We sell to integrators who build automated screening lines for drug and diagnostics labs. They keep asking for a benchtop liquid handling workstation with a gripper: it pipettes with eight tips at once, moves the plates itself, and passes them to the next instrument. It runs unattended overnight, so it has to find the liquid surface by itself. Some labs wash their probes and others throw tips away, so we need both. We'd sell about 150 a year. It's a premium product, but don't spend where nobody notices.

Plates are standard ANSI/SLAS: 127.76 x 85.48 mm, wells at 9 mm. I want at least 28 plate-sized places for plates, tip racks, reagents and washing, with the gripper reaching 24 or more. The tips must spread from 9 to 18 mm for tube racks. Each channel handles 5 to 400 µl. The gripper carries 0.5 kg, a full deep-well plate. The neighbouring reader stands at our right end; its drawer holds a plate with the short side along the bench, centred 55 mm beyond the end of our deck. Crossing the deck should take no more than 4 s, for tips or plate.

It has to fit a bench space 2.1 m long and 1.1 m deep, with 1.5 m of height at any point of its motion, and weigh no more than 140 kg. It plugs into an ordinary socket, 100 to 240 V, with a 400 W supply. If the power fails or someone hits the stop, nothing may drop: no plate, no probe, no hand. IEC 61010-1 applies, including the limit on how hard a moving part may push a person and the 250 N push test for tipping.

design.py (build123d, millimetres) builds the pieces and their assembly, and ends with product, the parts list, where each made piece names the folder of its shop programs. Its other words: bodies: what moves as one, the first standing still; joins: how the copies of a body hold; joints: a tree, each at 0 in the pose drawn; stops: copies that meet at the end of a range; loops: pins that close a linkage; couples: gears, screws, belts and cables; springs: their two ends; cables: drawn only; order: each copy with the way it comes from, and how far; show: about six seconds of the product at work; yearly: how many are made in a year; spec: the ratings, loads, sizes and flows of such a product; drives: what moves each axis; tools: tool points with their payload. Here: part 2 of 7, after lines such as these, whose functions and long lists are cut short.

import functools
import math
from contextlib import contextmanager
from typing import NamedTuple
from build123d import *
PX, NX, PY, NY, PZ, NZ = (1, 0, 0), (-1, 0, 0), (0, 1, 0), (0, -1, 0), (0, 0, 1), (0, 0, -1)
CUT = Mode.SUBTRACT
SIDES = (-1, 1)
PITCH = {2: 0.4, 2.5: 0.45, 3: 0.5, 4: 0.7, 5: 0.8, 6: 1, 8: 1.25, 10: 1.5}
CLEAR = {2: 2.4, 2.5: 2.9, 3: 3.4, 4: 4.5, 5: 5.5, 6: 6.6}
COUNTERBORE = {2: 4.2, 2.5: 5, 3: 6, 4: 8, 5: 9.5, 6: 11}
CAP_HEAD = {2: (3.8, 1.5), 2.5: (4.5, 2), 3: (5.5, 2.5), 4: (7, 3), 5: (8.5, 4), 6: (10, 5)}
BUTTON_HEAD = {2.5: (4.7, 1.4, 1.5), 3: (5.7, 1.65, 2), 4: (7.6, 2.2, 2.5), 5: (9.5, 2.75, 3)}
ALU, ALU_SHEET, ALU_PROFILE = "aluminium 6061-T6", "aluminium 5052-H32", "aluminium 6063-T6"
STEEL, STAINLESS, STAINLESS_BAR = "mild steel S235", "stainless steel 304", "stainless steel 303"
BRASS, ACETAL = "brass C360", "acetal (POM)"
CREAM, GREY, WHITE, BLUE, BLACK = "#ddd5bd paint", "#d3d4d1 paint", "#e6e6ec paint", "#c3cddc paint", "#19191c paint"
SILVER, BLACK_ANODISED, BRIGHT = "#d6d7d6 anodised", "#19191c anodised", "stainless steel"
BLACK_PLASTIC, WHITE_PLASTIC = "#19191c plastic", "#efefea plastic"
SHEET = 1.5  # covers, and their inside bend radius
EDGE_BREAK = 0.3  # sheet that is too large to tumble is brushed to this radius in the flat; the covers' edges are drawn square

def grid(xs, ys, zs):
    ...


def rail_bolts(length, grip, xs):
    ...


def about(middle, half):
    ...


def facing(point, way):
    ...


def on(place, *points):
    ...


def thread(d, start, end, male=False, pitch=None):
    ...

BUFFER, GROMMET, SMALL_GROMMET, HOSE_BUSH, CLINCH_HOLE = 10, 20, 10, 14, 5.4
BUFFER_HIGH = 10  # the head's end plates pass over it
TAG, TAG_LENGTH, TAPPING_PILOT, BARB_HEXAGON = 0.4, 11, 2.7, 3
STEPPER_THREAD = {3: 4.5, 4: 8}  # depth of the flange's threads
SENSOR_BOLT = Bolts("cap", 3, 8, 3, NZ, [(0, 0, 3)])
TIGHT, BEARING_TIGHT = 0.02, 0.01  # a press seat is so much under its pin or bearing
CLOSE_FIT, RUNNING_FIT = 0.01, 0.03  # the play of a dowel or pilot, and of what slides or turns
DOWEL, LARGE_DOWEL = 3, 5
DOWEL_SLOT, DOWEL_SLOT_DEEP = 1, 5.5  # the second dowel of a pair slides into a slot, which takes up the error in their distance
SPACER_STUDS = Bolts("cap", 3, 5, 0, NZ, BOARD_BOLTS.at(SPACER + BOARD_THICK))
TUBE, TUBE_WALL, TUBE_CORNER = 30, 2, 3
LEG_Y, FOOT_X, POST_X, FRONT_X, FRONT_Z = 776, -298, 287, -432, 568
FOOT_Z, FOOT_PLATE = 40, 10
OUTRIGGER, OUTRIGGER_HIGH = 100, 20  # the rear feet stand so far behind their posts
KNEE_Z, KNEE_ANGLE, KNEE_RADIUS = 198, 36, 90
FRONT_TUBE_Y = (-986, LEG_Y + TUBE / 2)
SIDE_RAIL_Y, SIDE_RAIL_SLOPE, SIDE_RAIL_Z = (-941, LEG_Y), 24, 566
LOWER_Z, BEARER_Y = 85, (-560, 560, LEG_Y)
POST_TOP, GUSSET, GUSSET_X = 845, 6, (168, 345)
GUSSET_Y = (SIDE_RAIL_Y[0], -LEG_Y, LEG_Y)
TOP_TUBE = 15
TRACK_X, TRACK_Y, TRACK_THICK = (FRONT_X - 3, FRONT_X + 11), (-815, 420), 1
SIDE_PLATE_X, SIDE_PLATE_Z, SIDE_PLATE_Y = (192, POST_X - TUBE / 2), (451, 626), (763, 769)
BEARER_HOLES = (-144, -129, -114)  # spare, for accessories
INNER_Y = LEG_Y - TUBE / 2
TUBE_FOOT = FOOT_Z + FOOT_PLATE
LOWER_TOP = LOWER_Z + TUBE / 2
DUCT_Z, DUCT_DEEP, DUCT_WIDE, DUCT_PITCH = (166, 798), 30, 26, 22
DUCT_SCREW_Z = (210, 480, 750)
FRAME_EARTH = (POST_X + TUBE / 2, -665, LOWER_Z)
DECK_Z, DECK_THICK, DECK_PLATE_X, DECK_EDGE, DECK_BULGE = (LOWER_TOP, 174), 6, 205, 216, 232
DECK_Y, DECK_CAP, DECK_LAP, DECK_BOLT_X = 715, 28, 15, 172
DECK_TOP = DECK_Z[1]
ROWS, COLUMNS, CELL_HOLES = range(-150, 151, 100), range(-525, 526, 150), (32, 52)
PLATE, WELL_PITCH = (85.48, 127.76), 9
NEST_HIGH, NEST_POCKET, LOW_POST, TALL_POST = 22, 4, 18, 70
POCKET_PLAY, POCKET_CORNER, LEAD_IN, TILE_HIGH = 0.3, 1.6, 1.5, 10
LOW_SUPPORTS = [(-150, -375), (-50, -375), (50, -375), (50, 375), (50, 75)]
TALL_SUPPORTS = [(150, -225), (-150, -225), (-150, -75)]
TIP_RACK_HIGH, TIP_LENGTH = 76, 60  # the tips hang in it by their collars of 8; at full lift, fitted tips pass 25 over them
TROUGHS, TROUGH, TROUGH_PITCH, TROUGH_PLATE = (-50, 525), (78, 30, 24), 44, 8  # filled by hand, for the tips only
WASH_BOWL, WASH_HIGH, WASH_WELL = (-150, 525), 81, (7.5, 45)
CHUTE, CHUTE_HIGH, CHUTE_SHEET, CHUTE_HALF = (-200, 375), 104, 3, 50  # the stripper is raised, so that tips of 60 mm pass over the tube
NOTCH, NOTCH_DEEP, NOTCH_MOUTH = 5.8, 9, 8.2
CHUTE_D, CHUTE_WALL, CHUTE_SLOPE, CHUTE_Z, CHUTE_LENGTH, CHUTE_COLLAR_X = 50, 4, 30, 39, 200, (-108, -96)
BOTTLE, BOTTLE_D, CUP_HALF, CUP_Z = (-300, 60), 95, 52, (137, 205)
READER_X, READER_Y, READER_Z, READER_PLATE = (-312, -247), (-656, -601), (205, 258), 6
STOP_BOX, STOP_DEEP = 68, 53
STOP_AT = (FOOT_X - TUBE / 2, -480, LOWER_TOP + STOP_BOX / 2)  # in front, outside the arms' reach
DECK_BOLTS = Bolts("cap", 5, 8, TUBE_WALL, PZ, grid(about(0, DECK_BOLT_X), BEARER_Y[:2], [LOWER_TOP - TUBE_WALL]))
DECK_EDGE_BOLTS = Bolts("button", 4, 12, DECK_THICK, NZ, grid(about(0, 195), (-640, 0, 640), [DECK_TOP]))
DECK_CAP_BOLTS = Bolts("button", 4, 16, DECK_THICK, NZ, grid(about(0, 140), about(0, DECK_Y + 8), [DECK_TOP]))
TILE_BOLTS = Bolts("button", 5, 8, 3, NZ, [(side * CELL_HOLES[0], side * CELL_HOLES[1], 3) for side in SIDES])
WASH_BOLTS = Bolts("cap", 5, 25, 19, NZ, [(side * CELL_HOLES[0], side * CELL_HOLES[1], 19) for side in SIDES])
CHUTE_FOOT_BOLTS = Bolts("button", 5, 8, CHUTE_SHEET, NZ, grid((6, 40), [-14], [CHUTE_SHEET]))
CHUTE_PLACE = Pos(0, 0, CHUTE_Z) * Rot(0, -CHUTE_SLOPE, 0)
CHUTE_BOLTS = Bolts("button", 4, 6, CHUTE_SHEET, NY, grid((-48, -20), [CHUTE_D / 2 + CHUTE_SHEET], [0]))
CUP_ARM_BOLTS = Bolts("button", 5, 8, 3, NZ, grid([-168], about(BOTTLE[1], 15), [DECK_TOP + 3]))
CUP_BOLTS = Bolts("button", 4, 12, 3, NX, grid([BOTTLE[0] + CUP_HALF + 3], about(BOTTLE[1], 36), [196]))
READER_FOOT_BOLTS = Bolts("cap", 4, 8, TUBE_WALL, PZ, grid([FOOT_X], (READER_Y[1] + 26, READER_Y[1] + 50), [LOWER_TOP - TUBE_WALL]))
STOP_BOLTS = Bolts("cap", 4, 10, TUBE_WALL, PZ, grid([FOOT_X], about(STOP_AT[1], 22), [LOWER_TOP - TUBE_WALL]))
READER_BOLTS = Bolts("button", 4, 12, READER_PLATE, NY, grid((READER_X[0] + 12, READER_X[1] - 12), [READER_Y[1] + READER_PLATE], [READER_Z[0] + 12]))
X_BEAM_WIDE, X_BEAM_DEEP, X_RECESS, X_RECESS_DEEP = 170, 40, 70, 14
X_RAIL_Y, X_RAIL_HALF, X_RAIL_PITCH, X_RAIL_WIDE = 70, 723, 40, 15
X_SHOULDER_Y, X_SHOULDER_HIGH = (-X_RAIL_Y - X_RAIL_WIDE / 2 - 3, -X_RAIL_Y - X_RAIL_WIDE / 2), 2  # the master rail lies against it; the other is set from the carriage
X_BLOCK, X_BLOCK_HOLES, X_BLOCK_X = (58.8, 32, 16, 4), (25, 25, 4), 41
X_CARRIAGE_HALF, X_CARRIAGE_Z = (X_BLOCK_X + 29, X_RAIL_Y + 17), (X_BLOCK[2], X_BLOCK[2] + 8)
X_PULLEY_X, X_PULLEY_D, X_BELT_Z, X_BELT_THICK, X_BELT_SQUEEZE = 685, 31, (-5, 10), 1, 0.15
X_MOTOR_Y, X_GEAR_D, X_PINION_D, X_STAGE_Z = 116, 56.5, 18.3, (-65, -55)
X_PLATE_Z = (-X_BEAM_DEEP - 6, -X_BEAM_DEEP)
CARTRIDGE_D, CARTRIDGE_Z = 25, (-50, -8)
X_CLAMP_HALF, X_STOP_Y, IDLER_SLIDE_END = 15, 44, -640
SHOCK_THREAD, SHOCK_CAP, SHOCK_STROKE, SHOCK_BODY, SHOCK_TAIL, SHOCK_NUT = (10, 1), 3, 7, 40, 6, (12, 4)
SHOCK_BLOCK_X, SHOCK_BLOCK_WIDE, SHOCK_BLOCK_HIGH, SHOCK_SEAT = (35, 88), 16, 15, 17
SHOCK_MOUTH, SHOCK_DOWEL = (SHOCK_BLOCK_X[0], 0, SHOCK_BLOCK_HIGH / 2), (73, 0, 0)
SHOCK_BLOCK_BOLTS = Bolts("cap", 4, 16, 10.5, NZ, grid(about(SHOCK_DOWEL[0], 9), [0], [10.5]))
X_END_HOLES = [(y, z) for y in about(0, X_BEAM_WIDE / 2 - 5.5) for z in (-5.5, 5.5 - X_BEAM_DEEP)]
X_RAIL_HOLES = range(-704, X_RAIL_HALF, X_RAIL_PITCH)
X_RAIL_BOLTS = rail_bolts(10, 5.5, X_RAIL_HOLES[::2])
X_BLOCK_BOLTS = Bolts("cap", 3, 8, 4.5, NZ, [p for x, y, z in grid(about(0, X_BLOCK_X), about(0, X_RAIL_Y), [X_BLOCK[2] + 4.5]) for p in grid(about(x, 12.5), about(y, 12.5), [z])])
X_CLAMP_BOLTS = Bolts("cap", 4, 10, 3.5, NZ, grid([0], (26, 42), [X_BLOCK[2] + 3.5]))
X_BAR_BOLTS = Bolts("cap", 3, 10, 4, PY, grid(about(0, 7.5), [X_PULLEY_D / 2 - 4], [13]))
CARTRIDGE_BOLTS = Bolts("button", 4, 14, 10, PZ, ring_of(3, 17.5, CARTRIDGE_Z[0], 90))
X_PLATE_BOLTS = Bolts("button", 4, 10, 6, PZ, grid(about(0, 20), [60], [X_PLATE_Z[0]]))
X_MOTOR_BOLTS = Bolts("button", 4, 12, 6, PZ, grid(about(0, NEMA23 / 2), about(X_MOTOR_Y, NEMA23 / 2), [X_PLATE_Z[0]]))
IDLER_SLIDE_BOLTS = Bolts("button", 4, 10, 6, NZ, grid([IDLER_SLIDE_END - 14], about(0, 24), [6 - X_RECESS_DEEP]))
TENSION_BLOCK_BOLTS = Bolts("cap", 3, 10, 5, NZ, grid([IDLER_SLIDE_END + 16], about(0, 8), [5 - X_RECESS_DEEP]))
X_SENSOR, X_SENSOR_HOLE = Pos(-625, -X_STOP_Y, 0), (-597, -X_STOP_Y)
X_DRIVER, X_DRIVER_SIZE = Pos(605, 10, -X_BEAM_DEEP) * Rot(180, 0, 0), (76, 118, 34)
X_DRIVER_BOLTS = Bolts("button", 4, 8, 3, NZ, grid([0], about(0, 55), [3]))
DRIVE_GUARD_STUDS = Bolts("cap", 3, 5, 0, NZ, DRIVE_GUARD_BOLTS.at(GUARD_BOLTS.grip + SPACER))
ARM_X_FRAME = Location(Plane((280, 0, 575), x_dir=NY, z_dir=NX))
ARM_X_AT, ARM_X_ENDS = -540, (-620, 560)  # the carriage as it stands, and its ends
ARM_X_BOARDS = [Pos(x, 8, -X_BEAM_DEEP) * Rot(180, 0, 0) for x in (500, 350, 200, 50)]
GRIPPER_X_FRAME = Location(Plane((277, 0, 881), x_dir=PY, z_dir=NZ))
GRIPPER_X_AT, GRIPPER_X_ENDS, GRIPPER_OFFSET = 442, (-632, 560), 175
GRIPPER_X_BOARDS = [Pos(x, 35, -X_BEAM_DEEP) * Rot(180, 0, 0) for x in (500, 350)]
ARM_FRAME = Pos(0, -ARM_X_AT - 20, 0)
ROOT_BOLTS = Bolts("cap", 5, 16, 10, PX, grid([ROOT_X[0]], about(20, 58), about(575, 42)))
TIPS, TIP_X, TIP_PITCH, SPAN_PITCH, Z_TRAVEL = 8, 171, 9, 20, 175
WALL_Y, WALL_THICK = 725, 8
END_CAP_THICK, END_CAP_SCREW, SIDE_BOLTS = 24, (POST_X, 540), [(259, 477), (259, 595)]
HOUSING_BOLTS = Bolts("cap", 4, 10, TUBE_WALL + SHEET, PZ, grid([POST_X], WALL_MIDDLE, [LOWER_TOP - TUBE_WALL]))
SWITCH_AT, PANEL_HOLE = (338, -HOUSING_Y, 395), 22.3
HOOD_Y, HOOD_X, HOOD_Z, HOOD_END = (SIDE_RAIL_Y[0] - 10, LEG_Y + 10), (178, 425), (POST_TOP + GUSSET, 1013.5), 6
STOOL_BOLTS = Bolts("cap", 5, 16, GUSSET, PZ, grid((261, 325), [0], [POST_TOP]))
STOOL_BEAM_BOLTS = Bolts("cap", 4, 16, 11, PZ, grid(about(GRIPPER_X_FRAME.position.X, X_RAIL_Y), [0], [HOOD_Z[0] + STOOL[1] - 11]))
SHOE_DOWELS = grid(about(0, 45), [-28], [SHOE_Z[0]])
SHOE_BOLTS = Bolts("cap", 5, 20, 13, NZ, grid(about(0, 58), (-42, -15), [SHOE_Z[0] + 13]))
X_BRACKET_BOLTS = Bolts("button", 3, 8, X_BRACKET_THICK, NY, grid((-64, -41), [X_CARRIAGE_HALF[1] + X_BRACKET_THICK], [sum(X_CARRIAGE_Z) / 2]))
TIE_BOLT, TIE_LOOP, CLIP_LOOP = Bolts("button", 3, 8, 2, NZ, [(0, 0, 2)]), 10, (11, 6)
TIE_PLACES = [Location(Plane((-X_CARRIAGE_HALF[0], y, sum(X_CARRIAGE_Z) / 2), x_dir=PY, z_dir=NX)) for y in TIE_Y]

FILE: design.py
LEAD_BLACK, LEAD_GREY, EARTH_LEAD, TUBING, PUMP_TUBING = "black rubber", "#8d9094 rubber", "#7fae3a rubber", "#f1f1ee plastic", "#e3cdb2 rubber"
MAINS_LEAD, RAIL_LEAD = "#5a3a22 rubber", "#a8281e rubber"


# ---------------------------------------------------------------- Features

PIECES = {}


def made(name, material, finish, **words):
    def enter(make):
        PIECES[name] = {"folder": make.__name__[5:], "material": material, "finish": finish, **words}
        return functools.cache(make)
    return enter


def bought(name, what, **words):
    def enter(make):
        PIECES[name] = {"bought": what, **words}
        return functools.cache(make)
    return enter


def outline(*corners):
    """A sketch through corners (u, v), or (u, v, radius) where they are rounded."""
    with BuildSketch() as s:
        with BuildLine():
            Polyline(*[c[:2] for c in corners], close=True)
        make_face()
        for c in corners:
            if len(c) > 2 and c[2]:
                fillet(s.vertices().sort_by_distance(c[:2])[0], c[2])
    return s.sketch


def pad(axis, span, sketch, mode=Mode.ADD):
    """Extrudes a sketch along an axis; the sketch's u and v are the other two axes, in the order x, y, z."""
    low, high = sorted(span)
    plane, way = {"x": (Plane.YZ.offset(low), PX), "y": (Plane.XZ.offset(-low), PY), "z": (Plane.XY.offset(low), PZ)}[axis]
    extrude(plane * sketch, amount=high - low, dir=way, mode=mode)


def rectangle(u, v, r=0):
    return outline((u[0], v[0], r), (u[1], v[0], r), (u[1], v[1], r), (u[0], v[1], r))


def circles(d, *centres):
    with BuildSketch() as s:
        with Locations(*(centres or [(0, 0)])):
            Circle(d / 2)
    return s.sketch


def slots(length, d, *centres, angle=0):
    with BuildSketch() as s:
        with Locations(*centres):
            SlotCenterToCenter(length, d, rotation=angle)
    return s.sketch


def hexagon(across_flats):
    with BuildSketch() as s:
        RegularPolygon(across_flats / 2, 6, major_radius=False)
    return s.sketch


def block(x, y, z, mode=Mode.ADD, r=0):
    pad("z", z, rectangle(x, y, r), mode)


def turned(*corners):
    """Revolves a profile of (radius, z) about the z axis."""
    revolve(Plane.XZ * outline(*corners), Axis.Z)


def bush(bore, d, z0, z1, edge=0.3):
    r = d / 2
    turned((bore / 2, z0), (r - edge, z0), (r, z0 + edge), (r, z1 - edge), (r - edge, z1), (bore / 2, z1))


def folded(line, t, r):
    """The section of a bent sheet: one face follows the line, the metal lies to its left, r is the inside radius."""
    ways = [(Vector(b) - Vector(a)).normalized() for a, b in zip(line, line[1:])]
    near, far = [], []
    for k, point in enumerate(line):
        a, b = ways[max(k - 1, 0)], ways[min(k, len(ways) - 1)]
        turn = a.cross(b).Z
        other = Vector(point) + Vector(-a.Y - b.Y, a.X + b.X) * (t / (1 + a.dot(b)))
        radii = (0, 0) if abs(turn) < 1e-9 else (r + t, r) if turn > 0 else (r, r + t)
        near.append((*point, radii[0]))
        far.append((other.X, other.Y, radii[1]))
    return outline(*near, *far[::-1])


def holes(points, way, d, depth):
    with Locations(*[facing(p, way) for p in points]):
        Cylinder(d / 2, depth, align=(Align.CENTER, Align.CENTER, Align.MIN), mode=CUT)


def drilled(points, way, d, depth):
    """Blind holes that end in the drill's point."""
    shape = revolve(Plane.XZ * outline((0, 0), (d / 2, 0), (d / 2, depth), (0, depth + 0.18 * d)), Axis.Z, mode=Mode.PRIVATE)
    with Locations(*[facing(p, way) for p in points]):
        add(shape, mode=CUT)


def countersunk(points, way, d, depth, lead_in=0.5):
    """Flat-bottomed or through holes with a chamfer at the mouth."""
    shape = revolve(Plane.XZ * outline((0, 0), (d / 2 + lead_in, 0), (d / 2, lead_in), (d / 2, depth), (0, depth)), Axis.Z, mode=Mode.PRIVATE)
    with Locations(*[facing(p, way) for p in points]):
        add(shape, mode=CUT)


def clear(*sets, sunk=0):
    """Clearance holes, with a counterbore for the head if it is sunk."""
    for b in sets:
        holes(b.points, b.way, CLEAR[b.m], b.grip)
        if sunk:
            holes(b.at(-sunk), b.way, COUNTERBORE[b.m], sunk)


def clinch_holes(*sets):
    """For M4 clinch nuts in the last sheet that the screws pass."""
    for b in sets:
        holes(b.at(b.grip - SHEET), b.way, CLINCH_HOLE, SHEET)


def tapped(p, points, way, m, engaged):
    """Tapped holes: blind, with their run-out, where the metal is deep enough, and through where it is not."""
    depth = math.ceil(2 * (engaged + 2 * PITCH[m])) / 2
    pilot = depth + math.ceil(4 * PITCH[m]) / 2
    kinds = {}
    for point in points:
        reach = pilot + 0.2 * m + 1
        inside = p.part.solid().intersect(Edge.make_line(point, Vector(point) + Vector(way) * reach))
        if inside and inside.edges():
            metal = max((Vector(v) - Vector(point)).length for v in inside.edges().sort_by_distance(point)[0].vertices())
            kinds.setdefault(round(metal, 2) if metal < reach - 0.01 else 0, []).append(point)
    for metal, some in kinds.items():
        holes(some, way, m, metal + 0.3 if metal else depth)
        if not metal:
            drilled(some, way, round(m - PITCH[m] + 0.001, 1) if m != 2.5 else 2.05, pilot)


def tap(p, *sets):
    for b in sets:
        tapped(p, b.at(b.grip), b.way, b.m, b.length - b.grip)


def dowel_holes(points, way, d):
    """Blind reamed holes for dowels of 3 mm, each with the drill's run-out under it."""
    holes(points, way, d, 5.5)
    drilled(points, way, 2.85, 7)


def dowel_slot(point, way, d):
    """A blind slot along x, in a level face."""
    x, y, z = point
    pad("z", (z, z + way[2] * DOWEL_SLOT_DEEP), slots(DOWEL_SLOT, d, (x, y)), CUT)


def spur(module, teeth, backlash=0.06, start=0):
    """The outline of an involute gear of 20 degrees, with a tooth at the start angle."""
    pitch, angle = module * teeth / 2, math.radians(20)
    base, tip, root = pitch * math.cos(angle), pitch + module, pitch - 1.25 * module
    involute = lambda r: math.tan(a := math.acos(min(base / r, 1))) - a
    half = lambda r: (math.pi * module / 2 - backlash) / (2 * pitch) + involute(pitch) - involute(r)
    polar = lambda r, a: (r * math.cos(a), r * math.sin(a))
    with BuildSketch() as s:
        edges, step = [], 2 * math.pi / teeth
        for k in range(teeth):
            a = math.radians(start) + k * step
            rise, fall = ([polar(r, a + side * half(r)) for r in (max(base, root), pitch, tip)] for side in SIDES)
            gap = [fall[0], *[polar(root, turn) for turn in (a + half(root), a + step - half(root)) if root < base], polar(max(base, root), a + step - half(root))]
            edges += [Edge.make_three_point_arc(*rise), Edge.make_line(rise[2], fall[2]), Edge.make_three_point_arc(*fall[::-1]), *map(Edge.make_line, gap, gap[1:])]
        add(Face(Wire(edges)))
    return s.sketch


def rack_edge(module, line, first, count, backlash=0.06):
    """Corners (along, height) of rack teeth on the pitch line, from the gap at first onward."""
    slope, half = math.tan(math.radians(20)), math.pi * module / 4 + backlash / 2
    top, low = half + module * slope, half - 1.25 * module * slope
    gaps = [first + k * math.pi * module for k in range(count)]
    return [c for g in gaps for c in ((g - top, line + module), (g - low, line - 1.25 * module), (g + low, line - 1.25 * module), (g + top, line + module))]


# ---------------------------------------------------------------- Standard parts


@functools.cache
def cap_screw(m, length):
    head, key = CAP_HEAD[m]
    with BuildPart() as p:
        turned((0, -length), (0.38 * m, -length), (m / 2, 0.12 * m - length), (m / 2, 0), (head / 2, 0), (head / 2, 0.9 * m), (head / 2 - 0.08 * m, m), (0, m))
        pad("z", (0.45 * m, m), hexagon(key), CUT)
    return p.part


@functools.cache
def button_screw(m, length):
    head, high, key = BUTTON_HEAD[m]
    with BuildPart() as p:
        with BuildSketch(Plane.XZ):
            with BuildLine():
                Polyline((0.42 * m, high), (0, high), (0, -length), (0.38 * m, -length), (m / 2, 0.12 * m - length), (m / 2, 0), (head / 2, 0), (head / 2, 0.15 * high))
                RadiusArc((head / 2, 0.15 * high), (0.42 * m, high), -0.6 * head)
            make_face()
        revolve(axis=Axis.Z)
        pad("z", (0.4 * high, high), hexagon(key), CUT)
    return p.part


@functools.cache
def set_screw(m, length):
    with BuildPart() as p:
        turned((0, -length), (0.38 * m, -length), (m / 2, 0.12 * m - length), (m / 2, 0), (0, 0))
        pad("z", (-1.2, 0), hexagon(m / 2), CUT)
    return p.part


def nut(m, across_flats, high):
    with BuildPart() as p:
        r, edge = across_flats / 2, across_flats / 16
        turned((m / 2, 0), (r, 0), (r * 1.16, edge), (r * 1.16, high - edge), (r, high), (m / 2, high))
        pad("z", (0, high), hexagon(across_flats), Mode.INTERSECT)
    return p.part


def sleeve(bore, d, high, edge=0.1):
    with BuildPart() as p:
        bush(bore, d, 0, high, edge)
    return p.part


def stud_spacer(high):
    with BuildPart() as p:
        pad("z", (0, high), hexagon(5.5))
        bush(0, 3, -5, 0)
        holes([(0, 0, high)], NZ, 3, 5.4)
    return p.part


def spacer_threads(high):
    return [thread(3, (0, 0, 0), (0, 0, -5), True), thread(3, (0, 0, high), (0, 0, high - 5.4))]


def clinch_nut(m, shank, d, high):
    with BuildPart() as p:
        turned((m / 2, -0.9), (shank / 2, -0.9), (shank / 2, 0), (d / 2, 0), (d / 2, high), (m / 2, high))
    return p.part


@bought("Clinch nut M3", "CLINCH M3")
def make_clinch_nut_m3():
    return clinch_nut(3, 4.2, 6.3, 1.5)


@bought("Clinch nut M4", "CLINCH M4")
def make_clinch_nut_m4():
    return clinch_nut(4, 5.4, 7.9, 2)


@bought("Dowel 2x12", "ISO2338 2x12")
def make_dowel():
    return sleeve(0, 2, 12, 0.2)


@bought("Dowel 2x8", "ISO2338 2x8")
def make_dowel_2x8():
    return sleeve(0, 2, 8, 0.2)


@bought("Tapping screw", "TAPPING 3.5x9.5")
def make_tapping_screw():
    with BuildPart() as p:
        turned((0, -9.5), (0.35, -9.5), (1.75, -6.7), (1.75, 0), (3.3, 0), (3.3, 1.7), (2.25, 2.9), (0, 2.9))
        for angle in (0, 90):
            pad("z", (1.4, 2.9), slots(2.6, 0.8, (0, 0), angle=angle), CUT)
    return p.part


@bought("Solder tag", "solder tag M4, brass", finish="brass", material=BRASS)
def make_solder_tag():
    with BuildPart() as p:
        pad("z", (0, TAG), circles(7.5))
        block(about(0, 1.5), (0, TAG_LENGTH), (0, TAG), r=1)
        pad("z", (0, TAG), circles(4.2), CUT)
    return p.part


def barb(m, d):
    """A hose nipple that seals under its hexagon; the hose goes on toward +z."""
    r, tip = d / 2, 6 + 2 * d
    with BuildPart() as p:
        turned((0, -2 * m), (m / 2, -2 * m), (m / 2, 0), (r, 0), (r, tip - d), (1.2 * r, tip - d), (0.85 * r, tip), (0, tip))
        pad("z", (0, BARB_HEXAGON), hexagon(m + 2))
        pad("z", (-2 * m, tip), circles(0.7 * d), CUT)
    return p.part


def barb_words(m):
    return {"finish": BRIGHT, "material": "stainless steel 316", "threads": [thread(m, (0, 0, 0), (0, 0, -2 * m), True)]}


@bought("Buffer", "stop pin 10 x 10, steel core in a rubber sleeve, M4 stud", finish="black rubber", material="rubber", grams=2, threads=[thread(4, (0, 0, 0), (0, 0, -5), True)])
def make_buffer():
    with BuildPart() as p:
        turned((0, -5), (2, -5), (2, 0), (BUFFER / 2, 0), (BUFFER / 2, BUFFER_HIGH, 1), (0, BUFFER_HIGH))
    return p.part


def grommet(hole, thick, wall, lip):
    r = hole / 2
    with BuildPart() as p:
        turned((r - wall, -thick - 1.5, 0.8), (r + lip, -thick - 0.8), (r + lip, -thick), (r, -thick), (r, 0), (r + lip, 0), (r + lip, 0.8), (r - wall, 1.5, 0.8))
    return p.part


@bought("Grommet", "rubber grommet for a 20 mm hole in 1.5 mm sheet", finish="black rubber", material="rubber", grams=2)
def make_grommet():
    return grommet(GROMMET, SHEET, 2.5, 2)


@bought("Small grommet", "rubber grommet for a 10 mm hole in 3 mm plate", finish="black rubber", material="rubber", grams=0.5)
def make_small_grommet():
    return grommet(SMALL_GROMMET, 3, 1.4, 1.5)


@bought("Hose grommet", "rubber grommet for a 14 mm hole in 8 mm plate", finish="black rubber", material="rubber", grams=1.5)
def make_hose_grommet():
    return grommet(HOSE_BUSH, WALL_THICK, 2, 1.5)


@bought("Cable bush", "nylon snap bush 8 x 40", finish=WHITE_PLASTIC, material="PA6", grams=1)
def make_cable_bush():
    with BuildPart() as p:
        turned((3.2, -1.8), (3.7, -1.8), (4.4, -0.2), (3.9, -0.2), (3.9, X_BEAM_DEEP), (5.5, X_BEAM_DEEP), (5.5, X_BEAM_DEEP + 1), (3.2, X_BEAM_DEEP + 1))
        for span in ((about(0, 1), about(0, 5)), (about(0, 5), about(0, 1))):
            block(*span, (-2, 10), CUT)
    return p.part


@bought("Home sensor", "reflective optical switch 5 V 20 mA with keyed socket", finish=BLACK_PLASTIC, grams=3)
def make_home_sensor():
    with BuildPart() as p:
        pad("y", (-4, 4), outline((-4, 0), (18, 0), (18, 8), (5, 8), (5, 3), (-4, 3)))
        clear(SENSOR_BOLT)
        holes([(10, 0, 8)], NZ, 3, 0.5)
        block((15, 18), (-2.5, 2.5), (2.5, 5.5), CUT)
    return p.part


def stepper(side, length, pilot, square, m, shaft):
    """A stepper's case: its flange on z = 0, the shaft toward +z, the socket toward -x."""
    with BuildPart() as p:
        for z0, z1, corner in ((-length, 10 - length, 3), (10 - length, -9, 6), (-9, 0, 3)):
            pad("z", (z0, z1), rectangle(about(0, side / 2), about(0, side / 2), corner))
        pad("z", (0, 1.6), circles(pilot))
        block((-side / 2 - 5, -side / 2), (-8, 8), (2 - length, 9 - length))
        block((-side / 2 - 5, -side / 2 - 1), (-7, 7), (3 - length, 8 - length), CUT)
        holes([(0, 0, 1.6)], NZ, shaft + 0.1, 22)
        holes(grid(about(0, square / 2), about(0, square / 2), [0]), NZ, m, STEPPER_THREAD[m] + 1)
    return p.part


def stepper_threads(square, m):
    return [thread(m, p, (*p[:2], -STEPPER_THREAD[m])) for p in grid(about(0, square / 2), about(0, square / 2), [0])]


def motor_shaft(d, length, flat, inside=20):
    """A motor's shaft, with its flat toward +x."""
    with BuildPart() as p:
        bush(0, d, -inside, length)
        block((d / 2 - flat, d), (-d, d), (3, length), CUT)
    return p.part


def gearmotor(d, length, pilot, spacing, shaft):
    """Its flange on z = 0, the shaft toward +z, the socket toward +x."""
    with BuildPart() as p:
        r = d / 2
        turned((0, -length), (r - 0.5, -length), (r - 0.5, 8 - length), (r, 8 - length), (r, -22), (r - 0.3, -22), (r - 0.3, -21), (r, -21), (r, 0), (pilot / 2, 0), (pilot / 2, 1), (0, 1))
        holes([(0, 0, 1)], NZ, shaft + 0.05, 12)
        holes(grid(about(0, spacing / 2), [0], [0]), NZ, 2, 4.5)
        block((r - 3, r), (-2, 2), (2 - length, 6 - length), CUT)
    return p.part


def gearmotor_threads(spacing):
    return [thread(2, (x, 0, 0), (x, 0, -4.5)) for x in about(0, spacing / 2)]


def pulley(teeth, d, span, bore, hub, screw=None):
    """A flanged toothed pulley. hub: (diameter, z0, z1); screw: (size, z) of the set screw toward +x."""
    with BuildPart() as p:
        pad("z", span, circles(d))
        with BuildSketch(Plane.XY.offset(span[0])):
            with PolarLocations(d / 2, teeth, start_angle=180 / teeth):
                Circle(0.85 * d / teeth)
        extrude(amount=span[1] - span[0], mode=CUT)
        pad("z", (span[0] - 1, span[0]), circles(d + 4))
        pad("z", (span[1], span[1] + 1), circles(d + 4))
        if hub:
            pad("z", hub[1:], circles(hub[0]))
        pad("z", (span[0] - 20, span[1] + 20), circles(bore), CUT)
        if screw:
            holes([(0, 0, screw[1])], PX, screw[0], d)
    return p.part


def belt(d1, d2, distance, span, thick):
    """The back of a closed belt on two pulleys, the first at the origin and the second on +x; its teeth lie in their grooves."""
    # The belt's own teeth are not drawn
    def hull(r1, r2):
        sin = (r1 - r2) / distance
        cos = math.sqrt(1 - sin * sin)
        a, b = (r1 * sin, r1 * cos), (distance + r2 * sin, r2 * cos)
        c, d = (b[0], -b[1]), (a[0], -a[1])
        return Face(Wire([Edge.make_line(a, b), Edge.make_three_point_arc(b, (distance + r2, 0), c), Edge.make_line(c, d), Edge.make_three_point_arc(d, (-r1, 0), a)]))
    with BuildPart() as p:
        pad("z", span, hull(d1 / 2 + thick, d2 / 2 + thick))
        pad("z", span, hull(d1 / 2, d2 / 2), CUT)
    return p.part


def rail_section(wide, high, play=0):
    w, h = wide / 2 + play, high + play
    side = [(w, 0), (w, high - 3.2 + play), (w - 1, high - 2.5 + play), (w - 1, high - 1.7 - play), (w, high - 1 - play), (w, h)]
    return outline(*side, *[(-u, v) for u, v in side[::-1]])


def ball_rail(wide, high, span, bolts, xs):
    """xs: all the holes of the rail's own pitch; a screw stands in some of them."""
    with BuildPart() as p:
        pad("x", span, rail_section(wide, high))
        clear(rail_bolts(bolts.length, bolts.grip, xs), sunk=high)
    return p.part


def ball_block(wide, high, size, pattern):
    """size: length, width, height over the rail's foot, and the gap under it. pattern: the threads' spacing both ways, and their depth."""
    length, width, top, gap = size
    with BuildPart() as p:
        block(about(0, length / 2 - 5), about(0, width / 2), (gap, top))
        block(about(0, length / 2), about(0, width / 2 - 0.3), (gap + 0.2, top - 0.4))
        pad("x", about(0, length), rail_section(wide, high, 0.03), CUT)
        holes(grid(about(0, pattern[0] / 2), about(0, pattern[1] / 2), [top]), NZ, 3, pattern[2] + 1)
    return p.part


def block_threads(size, pattern):
    return [thread(3, p, (*p[:2], size[2] - pattern[2])) for p in grid(about(0, pattern[0] / 2), about(0, pattern[1] / 2), [size[2]])]


# ---------------------------------------------------------------- Tube frame


def tube_section(wide=TUBE, high=TUBE):
    with BuildSketch() as s:
        RectangleRounded(wide, high, TUBE_CORNER)
        RectangleRounded(wide - 2 * TUBE_WALL, high - 2 * TUBE_WALL, TUBE_CORNER - TUBE_WALL, mode=CUT)
    return s.sketch


def leg_line():
    reach = FRONT_X - FOOT_X
    knee = KNEE_Z - TUBE_FOOT
    return [(0, 0), (0, knee), (reach, knee - reach / math.tan(math.radians(KNEE_ANGLE))), (reach, FRONT_Z - TUBE / 2 - TUBE_FOOT)]


@made("Front leg", STEEL, CREAM)
def make_front_leg():
    with BuildPart() as p:
        with BuildLine(Plane.XZ) as path:
            FilletPolyline(*leg_line(), radius=KNEE_RADIUS)
        sweep(tube_section(), path=path.line)
    return p.part


@made("Rear post", STEEL, CREAM)
def make_rear_post():
    with BuildPart() as p:
        pad("z", (FOOT_Z + OUTRIGGER_HIGH, POST_TOP), tube_section())
        holes(grid([TUBE / 2], [0], DUCT_SCREW_Z), NX, TAPPING_PILOT, TUBE_WALL)
    return p.part


@made("Front tube", STEEL, CREAM)
def make_front_tube():
    with BuildPart() as p:
        pad("y", FRONT_TUBE_Y, tube_section())
    return p.part


@made("Roller track", STAINLESS, BRIGHT)
def make_roller_track():
    """Strip with rolled, round edges; it keeps the gripper arm's roller off the front tube's coat."""
    z = FRONT_Z + TUBE / 2
    with BuildPart() as p:
        pad("y", TRACK_Y, rectangle(TRACK_X, (z, z + TRACK_THICK), EDGE_BREAK))
    return p.part


@made("Lower front tube", STEEL, CREAM)
def make_lower_front_tube():
    with BuildPart() as p:
        pad("y", about(0, INNER_Y), tube_section())
        clear(*[b.moved(Pos(-FOOT_X, 0, -LOWER_Z)) for b in (READER_FOOT_BOLTS, STOP_BOLTS)], sunk=TUBE)
    return p.part


@made("Lower rear tube", STEEL, CREAM)
def make_lower_rear_tube():
    with BuildPart() as p:
        pad("y", about(0, INNER_Y), tube_section())
        clear(HOUSING_BOLTS.moved(Pos(-POST_X, 0, -LOWER_Z)), sunk=TUBE)
        holes([(TUBE / 2, FRAME_EARTH[1], 0)], NX, TAPPING_PILOT, TUBE_WALL)
    return p.part


@made("Top tube", STEEL, CREAM)
def make_top_tube():
    with BuildPart() as p:
        pad("y", about(0, INNER_Y), tube_section(TUBE, TOP_TUBE))
    return p.part


@made("Bearer", STEEL, CREAM)
def make_bearer():
    with BuildPart() as p:
        pad("x", (FOOT_X + TUBE / 2, POST_X - TUBE / 2), tube_section())
        clear(DECK_BOLTS.moved(Pos(0, -BEARER_Y[0], -LOWER_Z)), sunk=TUBE)
        holes(grid(BEARER_HOLES, [TUBE / 2], [0]), NY, CLEAR[4], TUBE_WALL)
    return p.part


@made("Side rail", STEEL, CREAM)
def make_side_rail():
    """Along x from its lower end; both ends are cut to lie flat on their mates."""
    slope = math.radians(SIDE_RAIL_SLOPE)
    length, half = (POST_TOP - SIDE_RAIL_Z) / math.sin(slope), TUBE
    with BuildPart() as p:
        pad("x", (-TUBE, length + 2 * TUBE), tube_section())
        pad("y", about(0, TUBE), outline((-half * math.tan(slope), -half), (length + half / math.tan(slope), -half),
                                         (length - half / math.tan(slope), half), (half * math.tan(slope), half)), Mode.INTERSECT)
    return p.part


@made("Foot plate", STEEL, CREAM, threads=[thread(10, (0, 0, 0), (0, 0, FOOT_PLATE))])
def make_foot_plate():
    with BuildPart() as p:
        block(about(0, TUBE / 2), about(0, TUBE / 2), (0, FOOT_PLATE), r=TUBE_CORNER)
        holes([(0, 0, 0)], PZ, 10, FOOT_PLATE)
    return p.part


@made("Outrigger", STEEL, CREAM, threads=[thread(10, (OUTRIGGER, 0, 0), (OUTRIGGER, 0, OUTRIGGER_HIGH))])
def make_outrigger():
    """Carries a rear foot behind its post, so that a push at the top doesn't tip the machine."""
    with BuildPart() as p:
        block((-TUBE / 2, OUTRIGGER + TUBE / 2), about(0, TUBE / 2), (0, OUTRIGGER_HIGH), r=TUBE_CORNER)
        holes([(OUTRIGGER, 0, 0)], PZ, 10, OUTRIGGER_HIGH)
    return p.part


@made("Gusset", STEEL, CREAM)
def make_gusset():
    with BuildPart() as p:
        block(GUSSET_X, about(0, 18), (0, GUSSET), r=3)
        clear(STOOL_BOLTS.moved(Pos(0, 0, -POST_TOP)))
    return p.part


@made("Side plate", STEEL, CREAM, threads=[thread(10, (x, 0, z), (x, SIDE_PLATE_Y[1] - SIDE_PLATE_Y[0], z)) for x, z in SIDE_BOLTS])
def make_side_plate():
    (x0, x1), (z0, z1), span = SIDE_PLATE_X, SIDE_PLATE_Z, (0, SIDE_PLATE_Y[1] - SIDE_PLATE_Y[0])
    with BuildPart() as p:
        pad("y", span, outline((x0, z0 + 20, 2), (x0 + 38, z0 + 20, 2), (x0 + 42, z0, 2), (x1, z0), (x1, z1), (x0 + 11, z1, 2), (x0 + 11, z1 - 60, 2), (x0, z1 - 60, 2)))
        pad("y", span, circles(10, *SIDE_BOLTS), CUT)
    return p.part


@bought("Levelling foot", "levelling foot M10 x 50, 36 mm steel cup with rubber pad", finish="zinc steel", grams=70, threads=[thread(10, (0, 0, 16), (0, 0, 66), True)])
def make_levelling_foot():
    with BuildPart() as p:
        turned((0, 0), (17, 0), (18, 1), (18, 8, 3), (7, 13), (7, 16), (5, 16), (5, 65), (4, 66), (0, 66))
    return p.part


@bought("Foot locknut", "ISO4035 M10")
def make_foot_locknut():
    return nut(10, 16, 5)


@bought("Tube cap", "ribbed polyethylene plug for 30 mm square tube", finish=BLACK_PLASTIC, material="HDPE", grams=8)
def make_tube_cap():
    inner = TUBE / 2 - TUBE_WALL
    with BuildPart() as p:
        block(about(0, 17), about(0, 17), (0, 6), r=3)
        fillet(p.edges().group_by(Axis.Z)[-1], 1.5)
        block(about(0, inner - 1), about(0, inner - 1), (-14, 0), r=1.5)
        for z in (-13, -9, -5):  # the ribs are drawn as the tube bends them
            block(about(0, inner + 0.04), about(0, inner + 0.04), (z, z + 1), r=1.5)
        block(about(0, inner - 3), about(0, inner - 3), (-14, 0), CUT, 1)
    return p.part


@bought("Cable duct", "slotted PVC wiring duct 26 x 30 with lid", finish="#8d9094 plastic", material="PVC", grams=150)
def make_cable_duct():
    x0, half = POST_X + TUBE / 2, DUCT_WIDE / 2
    count = int((DUCT_Z[1] - DUCT_Z[0]) / DUCT_PITCH)
    with BuildPart() as p:
        block((x0, x0 + DUCT_DEEP), about(LEG_Y, half), DUCT_Z, r=1)
        block((x0 + SHEET, x0 + DUCT_DEEP - SHEET), about(LEG_Y, half - SHEET), DUCT_Z, CUT)
        pad("y", about(LEG_Y, half), slots(10, 9, *[(x0 + DUCT_DEEP / 2, DUCT_Z[0] + DUCT_PITCH * (k + 0.8)) for k in range(count)]), CUT)
        block((x0 + DUCT_DEEP - SHEET, x0 + DUCT_DEEP), about(LEG_Y, half - SHEET), (690, 735), CUT)  # the cable leaves here
        holes(grid([x0], [LEG_Y], DUCT_SCREW_Z), PX, 4, SHEET)
        holes(grid([x0 + DUCT_DEEP], [LEG_Y], DUCT_SCREW_Z), NX, 9, 4)
    return p.part


# ---------------------------------------------------------------- Deck


def cell_holes(z=0):
    return grid(about(0, CELL_HOLES[0]), about(0, CELL_HOLES[1]), [z])


def deck_edge(inset=0):
    """The bulging edge of the deck, from its bottom to its top."""
    (z0, z1), x = DECK_Z, DECK_BULGE + 3 - inset
    return [(DECK_EDGE + 4 - inset, z0 + inset, 12 - inset), (x, (z0 + z1) / 2, 60 - inset), (DECK_EDGE + 4 - inset, z1 - inset, 12 - inset)]


def deck_profile_section():
    (z0, z1), ledge = DECK_Z, DECK_TOP - DECK_THICK
    with BuildSketch() as s:
        add(outline((DECK_BOLT_X - 9, z0), *deck_edge(), (DECK_PLATE_X, z1), (DECK_PLATE_X, ledge), (185, ledge), (185, z0 + 6, 1), (DECK_BOLT_X - 9, z0 + 6)))
        add(outline((188, z0 + 3, 1), *deck_edge(3), (DECK_PLATE_X + 3, z1 - 3), (DECK_PLATE_X + 3, ledge - 5, 1), (188, ledge - 5, 1)), mode=CUT)
    return s.sketch


@made("Deck profile", ALU_PROFILE, BLUE)
def make_deck_profile():
    with BuildPart() as p:
        pad("y", about(0, DECK_Y), deck_profile_section())
        tap(p, DECK_BOLTS, DECK_EDGE_BOLTS)
    return p.part


@made("Deck end cap", "ABS", "#c3cddc plastic")
def make_deck_end_cap():
    (z0, z1), ledge = DECK_Z, DECK_TOP - DECK_THICK
    with BuildPart() as p:
        pad("y", (DECK_Y, DECK_Y + DECK_CAP), outline(*deck_edge(), *[(-x, z, r) for x, z, r in deck_edge()[::-1]]))
        fillet(p.edges().group_by(Axis.Y)[-1], 8)
        pad("y", (DECK_Y, DECK_Y + DECK_LAP + 0.3), outline((-DECK_PLATE_X - 0.3, z1 + 9), (-DECK_PLATE_X - 0.3, ledge, 2.5), (DECK_PLATE_X + 0.3, ledge, 2.5), (DECK_PLATE_X + 0.3, z1 + 9)), CUT)
        pad("y", (DECK_Y, DECK_Y + 20), rectangle(about(0, DECK_PLATE_X), (z0 + 8, ledge - 19), 10), CUT)
        tap(p, DECK_CAP_BOLTS)
    return p.part

@made("Deck plate", ALU, SILVER, threads=[thread(5, (x + u, y + v, DECK_TOP), (x + u, y + v, DECK_TOP - DECK_THICK))
                                          for x, y in [*LOW_SUPPORTS, *TALL_SUPPORTS, TROUGHS] for u, v, _ in cell_holes()])
def make_deck_plate():
    span = (DECK_TOP - DECK_THICK, DECK_TOP)
    with BuildPart() as p:
        block(about(0, DECK_PLATE_X - 2.6), about(0, DECK_Y + DECK_LAP), span, r=2)
        block(about(0, DECK_PLATE_X - 0.3), about(0, DECK_Y - 0.5), span)
        chamfer(p.edges().group_by(Axis.Z)[-1], EDGE_BREAK)
        pad("z", span, circles(5, *[(x + u, y + v) for x in ROWS for y in COLUMNS for u, v, _ in cell_holes()], *[q[:2] for q in CUP_ARM_BOLTS.points]), CUT)
        pad("z", span, circles(14, WASH_BOWL), CUT)
        tap(p, CHUTE_FOOT_BOLTS.moved(Pos(*CHUTE, DECK_TOP)))
        clear(DECK_EDGE_BOLTS, DECK_CAP_BOLTS)
    return p.part


def plate_pocket(p, top):
    """Takes any ANSI/SLAS 1 footprint, down to its sharpest corner, behind a lead-in of 45 degrees."""
    block(about(0, PLATE[0] / 2 + POCKET_PLAY), about(0, PLATE[1] / 2 + POCKET_PLAY), (top - NEST_POCKET, top), CUT, POCKET_CORNER)
    chamfer(p.faces().sort_by(Axis.Z)[-1].inner_wires()[0].edges(), LEAD_IN)


@made("Deck tile", ALU, SILVER)
def make_deck_tile():
    with BuildPart() as p:
        block(about(0, 48), about(0, 73), (0, TILE_HIGH), r=3)
        plate_pocket(p, TILE_HIGH)
        block(about(0, 34), about(0, 42), (0, TILE_HIGH), CUT, 10)
        clear(TILE_BOLTS)
        holes(TILE_BOLTS.points, PZ, 10.5, TILE_HIGH)
    return p.part


@made("Plate nest", ALU, BLACK_ANODISED)
def make_plate_nest():
    with BuildPart() as p:
        block(about(0, 48), about(0, 70), (0, NEST_HIGH), r=4)
        plate_pocket(p, NEST_HIGH)
        block(about(0, 34), about(0, 42), (0, NEST_HIGH), CUT, 10)
        drilled(cell_holes(), PZ, 5.1, 8)
    return p.part


@made("Trough holder", ALU, BLACK_ANODISED)
def make_trough_holder():
    with BuildPart() as p:
        block(about(0, 48), about(0, 64), (0, TROUGH_PLATE), r=4)
        for y in about(0, TROUGH_PITCH / 2):
            block(about(0, TROUGH[0] / 2 + 0.5), about(y, TROUGH[1] / 2 + 0.5), (0, TROUGH_PLATE), CUT, 3)
        holes(cell_holes(), PZ, 5.1, TROUGH_PLATE)
    return p.part


def support_post(high):
    with BuildPart() as p:
        turned((0, -6.3), (1.9, -6.3), (2.5, -5.7), (2.5, -1.2), (1.9, -1.2), (1.9, 0), (5, 0), (5, high), (2.45, high), (2.45, high + 5.2), (1.7, high + 6), (0, high + 6))
    return p.part


@made("Low post", ALU, BLACK_ANODISED, threads=[thread(5, (0, 0, -1.2), (0, 0, -6.3), True)])
def make_low_post():
    return support_post(LOW_POST)


@made("Tall post", ALU, SILVER, threads=[thread(5, (0, 0, -1.2), (0, 0, -6.3), True)])
def make_tall_post():
    return support_post(TALL_POST)


def labware(high, well, depth):
    with BuildPart() as p:
        block(about(0, PLATE[0] / 2), about(0, PLATE[1] / 2), (0, 2.5), r=3.5)
        block(about(0, PLATE[0] / 2 - 1.5), about(0, PLATE[1] / 2 - 1.5), (2.5, high), r=2)
        with BuildSketch(Plane.XY.offset(high)):
            with GridLocations(WELL_PITCH, WELL_PITCH, 8, 12):
                Circle(well / 2)
        extrude(amount=-depth, mode=CUT)
    return p.part


@bought("Microplate", "96-well microplate", finish=WHITE_PLASTIC, material="PS", grams=45, prop=True)
def make_microplate():
    return labware(14.35, 6.9, 11)


@bought("Deep well plate", "96-well deep well plate", finish="#d8d8d2 plastic", material="PP", grams=95, prop=True)
def make_deep_well_plate():
    return labware(41, 7.6, 38)


@bought("Tip rack", "rack for 96 disposable tips", finish="#6d6690 plastic", material="PP", grams=60, prop=True)
def make_tip_rack():
    return labware(TIP_RACK_HIGH, 5.5, TIP_LENGTH)


@bought("Trough", "reagent trough 50 ml", finish="clear", material="PP", grams=8, prop=True)
def make_trough():
    x, y, deep = TROUGH[0] / 2, TROUGH[1] / 2, TROUGH[2]
    with BuildPart() as p:
        block(about(0, x), about(0, y), (-deep, 0), r=3)
        block(about(0, x + 3), about(0, y + 3), (0, 1), r=4)
        block(about(0, x - 1), about(0, y - 1), (1 - deep, 1), CUT, 2)
    return p.part


@made("Wash bowl", "HDPE", WHITE_PLASTIC)
def make_wash_bowl():
    with BuildPart() as p:
        block(about(0, 44), about(0, 62), (0, WASH_HIGH), r=6)
        block(about(0, 39), (-38, 38), (WASH_HIGH - 15, WASH_HIGH), CUT, 9)
        block(about(0, 39), (-14, 38), (WASH_HIGH - 55, WASH_HIGH), CUT, 9)
        drilled(grid([(k - 3.5) * WELL_PITCH for k in range(TIPS)], [-24], [WASH_HIGH - 15]), NZ, *WASH_WELL)
        holes([(0, 0, 0)], PZ, 8, 19)
        holes([(0, 0, 0)], PZ, 6.8, WASH_HIGH)
        clear(WASH_BOLTS, sunk=WASH_HIGH)
    return p.part


@bought("Drain barb", "hose barb M8 with bonded seal, for a bore of 5 mm", **barb_words(8))
def make_drain_barb():
    return barb(8, 5.2)


@made("Chute stand", STAINLESS, "#b3a996 steel")
def make_chute_stand():
    """The probes' sleeves enter its notches from the side; as they rise, the cones pass and the used tips stay under it."""
    t, y, top, foot = CHUTE_SHEET, CHUTE_D / 2, CHUTE_HIGH - CHUTE_SHEET, CHUTE_FOOT_BOLTS.points[0]
    r, mouth = NOTCH / 2, NOTCH_MOUTH / 2
    notch = outline((-r, r, r - 0.01), (r, r, r - 0.01), (r, 3 - NOTCH_DEEP), (mouth, -NOTCH_DEEP), (-mouth, -NOTCH_DEEP), (-r, 3 - NOTCH_DEEP))
    with BuildPart() as p:
        pad("x", about(0, CHUTE_HALF), folded([(-NOTCH_DEEP, top), (y, top), (y, t), (foot[1] - 8, t)], t, t))
        block((-CHUTE_HALF, foot[0] - 10), about(0, y + t), (0, 2 * t + 1), CUT)
        for k in range(TIPS):
            pad("z", (top, CHUTE_HIGH), Pos((k - 3.5) * WELL_PITCH, 0) * notch, CUT)
        clear(CHUTE_FOOT_BOLTS, CHUTE_BOLTS.moved(CHUTE_PLACE))
    return p.part


@made("Chute tube", ALU, "#d9d2cf paint")
def make_chute_tube():
    """Its mouth lies level, and is open under all eight notches."""
    r = CHUTE_D / 2 + 1
    lean = r / math.tan(math.radians(CHUTE_SLOPE))
    with BuildPart() as p:
        pad("x", (-CHUTE_LENGTH, lean), circles(CHUTE_D))
        pad("x", (-CHUTE_LENGTH, lean), circles(CHUTE_D - 2 * CHUTE_WALL), CUT)
        pad("y", about(0, r), outline((lean, -r), (lean, r), (-lean, r)), CUT)
        holes(CHUTE_BOLTS.at(CHUTE_SHEET), NY, 4, CHUTE_WALL + 1)
    return p.part


@bought("Chute collar", "rubber ring 48.5 x 12, for the waste bag", finish="#6e2a30 rubber", material="rubber", grams=7)
def make_chute_collar():
    return sleeve(CHUTE_D - 1.5, CHUTE_D + 6, CHUTE_COLLAR_X[1] - CHUTE_COLLAR_X[0], 0.8)


@made("Bottle cup", "HDPE", "#e9e9f2 plastic")
def make_bottle_cup():
    with BuildPart() as p:
        block(about(BOTTLE[0], CUP_HALF), about(BOTTLE[1], CUP_HALF), CUP_Z, r=5)
        holes([(*BOTTLE, CUP_Z[1])], NZ, BOTTLE_D + 1, 55)
        tap(p, CUP_BOLTS)
    return p.part


@made("Cup arm", ALU_SHEET, WHITE)
def make_cup_arm():
    x = BOTTLE[0] + CUP_HALF
    with BuildPart() as p:
        pad("y", about(BOTTLE[1], 44), folded([(x, CUP_Z[1]), (x, DECK_TOP), (-158, DECK_TOP)], 3, 4))
        clear(CUP_ARM_BOLTS, CUP_BOLTS)
    return p.part


@bought("Bottle", "reagent bottle 1 l", finish="clear", material="PET", grams=70, prop=True)
def make_bottle():
    r = BOTTLE_D / 2
    with BuildPart() as p:
        turned((0, 0), (r, 0, 4), (r, 215, 16), (14, 222), (14, 228), (12.5, 228), (12.5, 220.5), (r - 1.5, 213.5, 14.5), (r - 1.5, 1.5, 2.5), (0, 1.5))
    return p.part


@bought("Barcode reader", "laser barcode reader 24 V 2 W, serial", finish=BLACK_PLASTIC, grams=300, threads=READER_BOLTS.threads(9))
def make_barcode_reader():
    (x0, x1), (z0, z1) = READER_X, READER_Z
    with BuildPart() as p:
        pad("y", READER_Y, outline((x0, z0, 3), (x1, z0, 3), (x1, z1 - 14, 3), (x1 - 8, z1, 3), (x0 + 5, z1, 5), (x0, z1 - 14, 3)))
        block((x0 + 6, x0 + 52), (READER_Y[0], READER_Y[0] + 0.6), (z0 + 16, z0 + 32), CUT)
        block((x1 - 2, x1), (READER_Y[0] + 6, READER_Y[1] - 6), (z0 + 8, z0 + 32), CUT)
        block((x0 + 14, x1 + 6), (READER_Y[0] + 4, READER_Y[1] - 4), (z0 - 26, z0), r=3)
        holes(READER_BOLTS.at(READER_PLATE), NY, 4, 9)
    return p.part


@made("Reader bracket", STEEL, BLACK)
def make_reader_bracket():
    y, (x0, x1), z = READER_Y[1], about(FOOT_X, 12), LOWER_TOP
    with BuildPart() as p:
        pad("x", (x0, x1), folded([(y, z + 18), (y, z), (y + 60, z)], READER_PLATE, READER_PLATE))
        pad("y", (y, y + READER_PLATE), outline((x0, z + 16), (x1, z + 16), (x1, z + 30, 10), (x1 + 12, z + 75, 10), (READER_X[1], READER_Z[0] - 12, 4), (READER_X[1], READER_Z[0] + 22, 3), (x0, READER_Z[0] + 22, 3)))
        clear(READER_BOLTS)
        tap(p, READER_FOOT_BOLTS)
    return p.part


STOP_STATION = "emergency stop station 68 x 68 x 53, latching, two break contacts 24 V 3 A"


@bought("Stop box", STOP_STATION, finish=BLACK_PLASTIC, grams=130, threads=STOP_BOLTS.threads(10))
def make_stop_box():
    x, y, z = STOP_AT
    with BuildPart() as p:
        pad("x", (x, x + STOP_DEEP), rectangle(about(y, STOP_BOX / 2), about(z, STOP_BOX / 2), 4))
        holes([STOP_AT], PX, PANEL_HOLE, 10)
        holes(STOP_BOLTS.at(TUBE_WALL), PZ, 4, 10)
    return p.part


@bought("Stop button", STOP_STATION, finish="#a8281e plastic", grams=25)
def make_stop_button():
    with BuildPart() as p:
        turned((0, -10), (11, -10), (11, 0), (14, 0), (14, 4), (8, 4), (8, 10), (15, 12), (15, 19, 4), (0, 21))
    return p.part


# ---------------------------------------------------------------- X module


def x_beam_section():
    w, d, g = X_BEAM_WIDE / 2, X_BEAM_DEEP, X_RECESS / 2
    with BuildSketch() as s:
        add(outline((-w, 0, 1), (-g, 0, 1), (-g, -X_RECESS_DEEP, 1), (g, -X_RECESS_DEEP, 1), (g, 0, 1), (w, 0, 1), (w, -d, 1), (-w, -d, 1)))
        add(rectangle(X_SHOULDER_Y, (0, X_SHOULDER_HIGH)))
        add(rectangle((-g, g), (4 - d, -X_RECESS_DEEP - 5), 1), mode=CUT)
        cell = [(g + 3, -5), (w - 11, -5), (w - 11, -11), (w - 3, -11), (w - 3, 11 - d), (w - 11, 11 - d), (w - 11, 4 - d), (g + 3, 4 - d)]
        for side in SIDES:
            add(outline(*[(side * u, v, 1) for u, v in cell]), mode=CUT)
    return s.sketch


def x_stops(ends):
    return [Pos(end + side * X_CLAMP_HALF, X_STOP_Y, 0) * Rot(0, 0, 90 - 90 * side) for end, side in zip(ends, SIDES)]


def x_beam(span, ends, boards, *more):
    """Both rail seats and the shoulder are milled in one set-up."""
    drive_end = Pos(X_PULLEY_X, 0, 0)
    with BuildPart() as p:
        pad("x", span, x_beam_section())
        holes([(X_PULLEY_X, 0, -X_BEAM_DEEP)], PZ, CARTRIDGE_D, X_BEAM_DEEP)
        holes([(*X_SENSOR_HOLE, -X_BEAM_DEEP)], PZ, 8, X_BEAM_DEEP)
        tap(p, X_RAIL_BOLTS.moved(*[Pos(0, y, 0) for y in about(0, X_RAIL_Y)]), CARTRIDGE_BOLTS.moved(drive_end), X_PLATE_BOLTS.moved(drive_end), IDLER_SLIDE_BOLTS,
            TENSION_BLOCK_BOLTS, DRIVE_GUARD_STUDS, SENSOR_BOLT.moved(X_SENSOR), X_DRIVER_BOLTS.moved(X_DRIVER), SPACER_STUDS.moved(*boards), *more)
        tap(p, SHOCK_BLOCK_BOLTS.moved(*x_stops(ends)))
        countersunk([on(place, SHOCK_DOWEL)[0] for place in x_stops(ends)], NZ, LARGE_DOWEL + CLOSE_FIT, 6)
        for x, way in zip(span, (PX, NX)):
            tapped(p, [(x, y, z) for y, z in X_END_HOLES], way, 5, 12)
    return p.part


@made("Arm X beam", ALU_PROFILE, BLACK_ANODISED)
def make_arm_x_beam():
    return x_beam(about(0, WALL_Y), ARM_X_ENDS, ARM_X_BOARDS)


@made("Gripper X beam", ALU_PROFILE, BLACK_ANODISED)
def make_gripper_x_beam():
    return x_beam(HOOD_Y, GRIPPER_X_ENDS, GRIPPER_X_BOARDS, STOOL_BEAM_BOLTS.moved(*[GRIPPER_X_FRAME.inverse() * Pos(0, y, 0) for y in GUSSET_Y]))


X_GUIDE = "linear guide, 15 mm ball rail with two sealed blocks MGN15H"


@bought("X rail", X_GUIDE, finish="steel", grams=1530)
def make_x_rail():
    return ball_rail(X_RAIL_WIDE, 10, about(0, X_RAIL_HALF), X_RAIL_BOLTS, X_RAIL_HOLES)


@bought("X rail block", X_GUIDE, finish="steel", grams=92, threads=block_threads(X_BLOCK, X_BLOCK_HOLES))
def make_x_rail_block():
    return ball_block(X_RAIL_WIDE, 10, X_BLOCK, X_BLOCK_HOLES)


@made("X carriage", ALU, BLACK_ANODISED)
def make_x_carriage():
    """One pattern serves both arms."""
    with BuildPart() as p:
        block(about(0, X_CARRIAGE_HALF[0]), about(0, X_CARRIAGE_HALF[1]), X_CARRIAGE_Z, r=3)
        pad("z", X_CARRIAGE_Z, rectangle((-34, -10), (-34, 34), 8), CUT)
        clear(X_BLOCK_BOLTS, X_CLAMP_BOLTS, sunk=5)
        countersunk(SHOE_DOWELS[:1], NZ, LARGE_DOWEL + CLOSE_FIT, X_CARRIAGE_Z[1] - X_CARRIAGE_Z[0])
        dowel_slot(SHOE_DOWELS[1], NZ, LARGE_DOWEL + CLOSE_FIT)
        tap(p, ROOT_BOLTS.moved((ARM_X_FRAME * Pos(ARM_X_AT, 0, 0)).inverse() * ARM_FRAME))
        tap(p, SHOE_BOLTS, X_BRACKET_BOLTS, TIE_BOLT.moved(*TIE_PLACES))
    return p.part


@made("X belt clamp", ALU, SILVER)
def make_x_belt_clamp():
    y, top = X_PULLEY_D / 2, X_BLOCK[2]
    back = y + X_BELT_THICK - X_BELT_SQUEEZE
    with BuildPart() as p:
        pad("x", about(0, X_CLAMP_HALF), outline((y, top), (y, X_BELT_Z[1] + 0.2), (back, X_BELT_Z[1] + 0.2), (back, X_BELT_Z[0]),
                                                 (30, X_BELT_Z[0]), (30, 1.5), (52, 1.5), (52, top)))
        tap(p, X_CLAMP_BOLTS, X_BAR_BOLTS)
    return p.part


@made("X clamp bar", ALU, SILVER)
def make_x_clamp_bar():
    """Its grooves take six teeth of a T5 belt."""
    y, span = X_PULLEY_D / 2, (X_BELT_Z[0], X_BLOCK[2] - 0.2)
    with BuildPart() as p:
        pad("y", (y - 4, y), rectangle(about(0, X_CLAMP_HALF), span, 1))
        for k in range(6):
            block(about(5 * (k - 2.5), 1.35), (y - 1.3, y), span, CUT)
        clear(X_BAR_BOLTS)
    return p.part


def shock_thread(start, end, male=False):
    return [thread(SHOCK_THREAD[0], start, end, male, SHOCK_THREAD[1])]


@bought("Shock absorber", "hydraulic shock absorber M10 x 1 with cap, 7 mm stroke, 5.9 J", finish="zinc steel", grams=23,
        threads=shock_thread((0, 0, SHOCK_CAP + SHOCK_STROKE), (0, 0, SHOCK_CAP + SHOCK_STROKE + SHOCK_BODY), True))
def make_shock_absorber():
    """Takes the pipetting arm at full speed, 1.4 J, and the drive's peak force through its stroke, 1 J more, with about 500 N."""
    # Its plunger is drawn extended, in one with the body
    r, face = SHOCK_THREAD[0] / 2, SHOCK_CAP + SHOCK_STROKE
    tail = face + SHOCK_BODY
    with BuildPart() as p:
        turned((0, 0), (4, 0, 0.8), (4, SHOCK_CAP), (1.5, SHOCK_CAP), (1.5, face), (r - 0.6, face), (r, face + 0.6), (r, tail - 0.7), (r - 0.7, tail), (r - 0.7, tail + SHOCK_TAIL), (0, tail + SHOCK_TAIL))
    return p.part


@bought("Shock nut", "shock absorber lock nut M10 x 1, 12 across flats", finish="zinc steel", grams=2, threads=shock_thread((0, 0, 0), (0, 0, SHOCK_NUT[1])))
def make_shock_nut():
    flats, high = SHOCK_NUT
    with BuildPart() as p:
        pad("z", (0, high), hexagon(flats))
        holes([(0, 0, 0)], PZ, SHOCK_THREAD[0], high)
    return p.part


@made("Shock block", ALU, SILVER, threads=shock_thread(SHOCK_MOUTH, (SHOCK_MOUTH[0] + SHOCK_SEAT, *SHOCK_MOUTH[1:])))
def make_shock_block():
    """Its dowel takes the blow into the beam; the screws only hold it down."""
    d, pitch = SHOCK_THREAD
    with BuildPart() as p:
        block(SHOCK_BLOCK_X, about(0, SHOCK_BLOCK_WIDE / 2), (0, SHOCK_BLOCK_HIGH))
        holes([SHOCK_MOUTH], PX, d, SHOCK_SEAT)
        drilled([SHOCK_MOUTH], PX, d - pitch, SHOCK_SEAT + 5)
        clear(SHOCK_BLOCK_BOLTS, sunk=SHOCK_BLOCK_HIGH)
        countersunk([SHOCK_DOWEL], PZ, LARGE_DOWEL - TIGHT, SHOCK_BLOCK_HIGH)
    return p.part


@made("X drive plate", ALU, SILVER)
def make_x_drive_plate():
    with BuildPart() as p:
        block(about(0, 33), (-26, X_MOTOR_Y + 30), X_PLATE_Z, r=4)
        pad("z", X_PLATE_Z, circles(CARTRIDGE_D + 0.3), CUT)
        pad("z", X_PLATE_Z, slots(2, 38.5, (0, X_MOTOR_Y), angle=90), CUT)
        pad("z", X_PLATE_Z, slots(2, CLEAR[4], *[p[:2] for p in X_MOTOR_BOLTS.points], angle=90), CUT)
        clear(CARTRIDGE_BOLTS, X_PLATE_BOLTS)
    return p.part


@made("Bearing cartridge", ALU, SILVER)
def make_bearing_cartridge():
    (z0, z1), r, seat = CARTRIDGE_Z, CARTRIDGE_D / 2 - 0.05, (19 - BEARING_TIGHT) / 2  # bearings 698
    with BuildPart() as p:
        turned((9.8, z0), (21.5, z0), (22, z0 + 0.5), (22, z0 + 4), (r, z0 + 4), (r, z1 - 0.8), (r - 0.8, z1), (9.8, z1), (seat, z1 - 0.3), (seat, z1 - 6),
               (8, z1 - 6), (8, z0 + 6), (seat, z0 + 6), (seat, z0 + 0.3))
        clear(CARTRIDGE_BOLTS._replace(grip=4))
    return p.part


@bought("Bearing 698 outer ring", "BEARING 698")
def make_bearing_698_outer_ring():
    return sleeve(11.6, 19, 6, 0.3)


@bought("Bearing 698 inner ring", "BEARING 698")
def make_bearing_698_inner_ring():
    return sleeve(8, 11.5, 6)
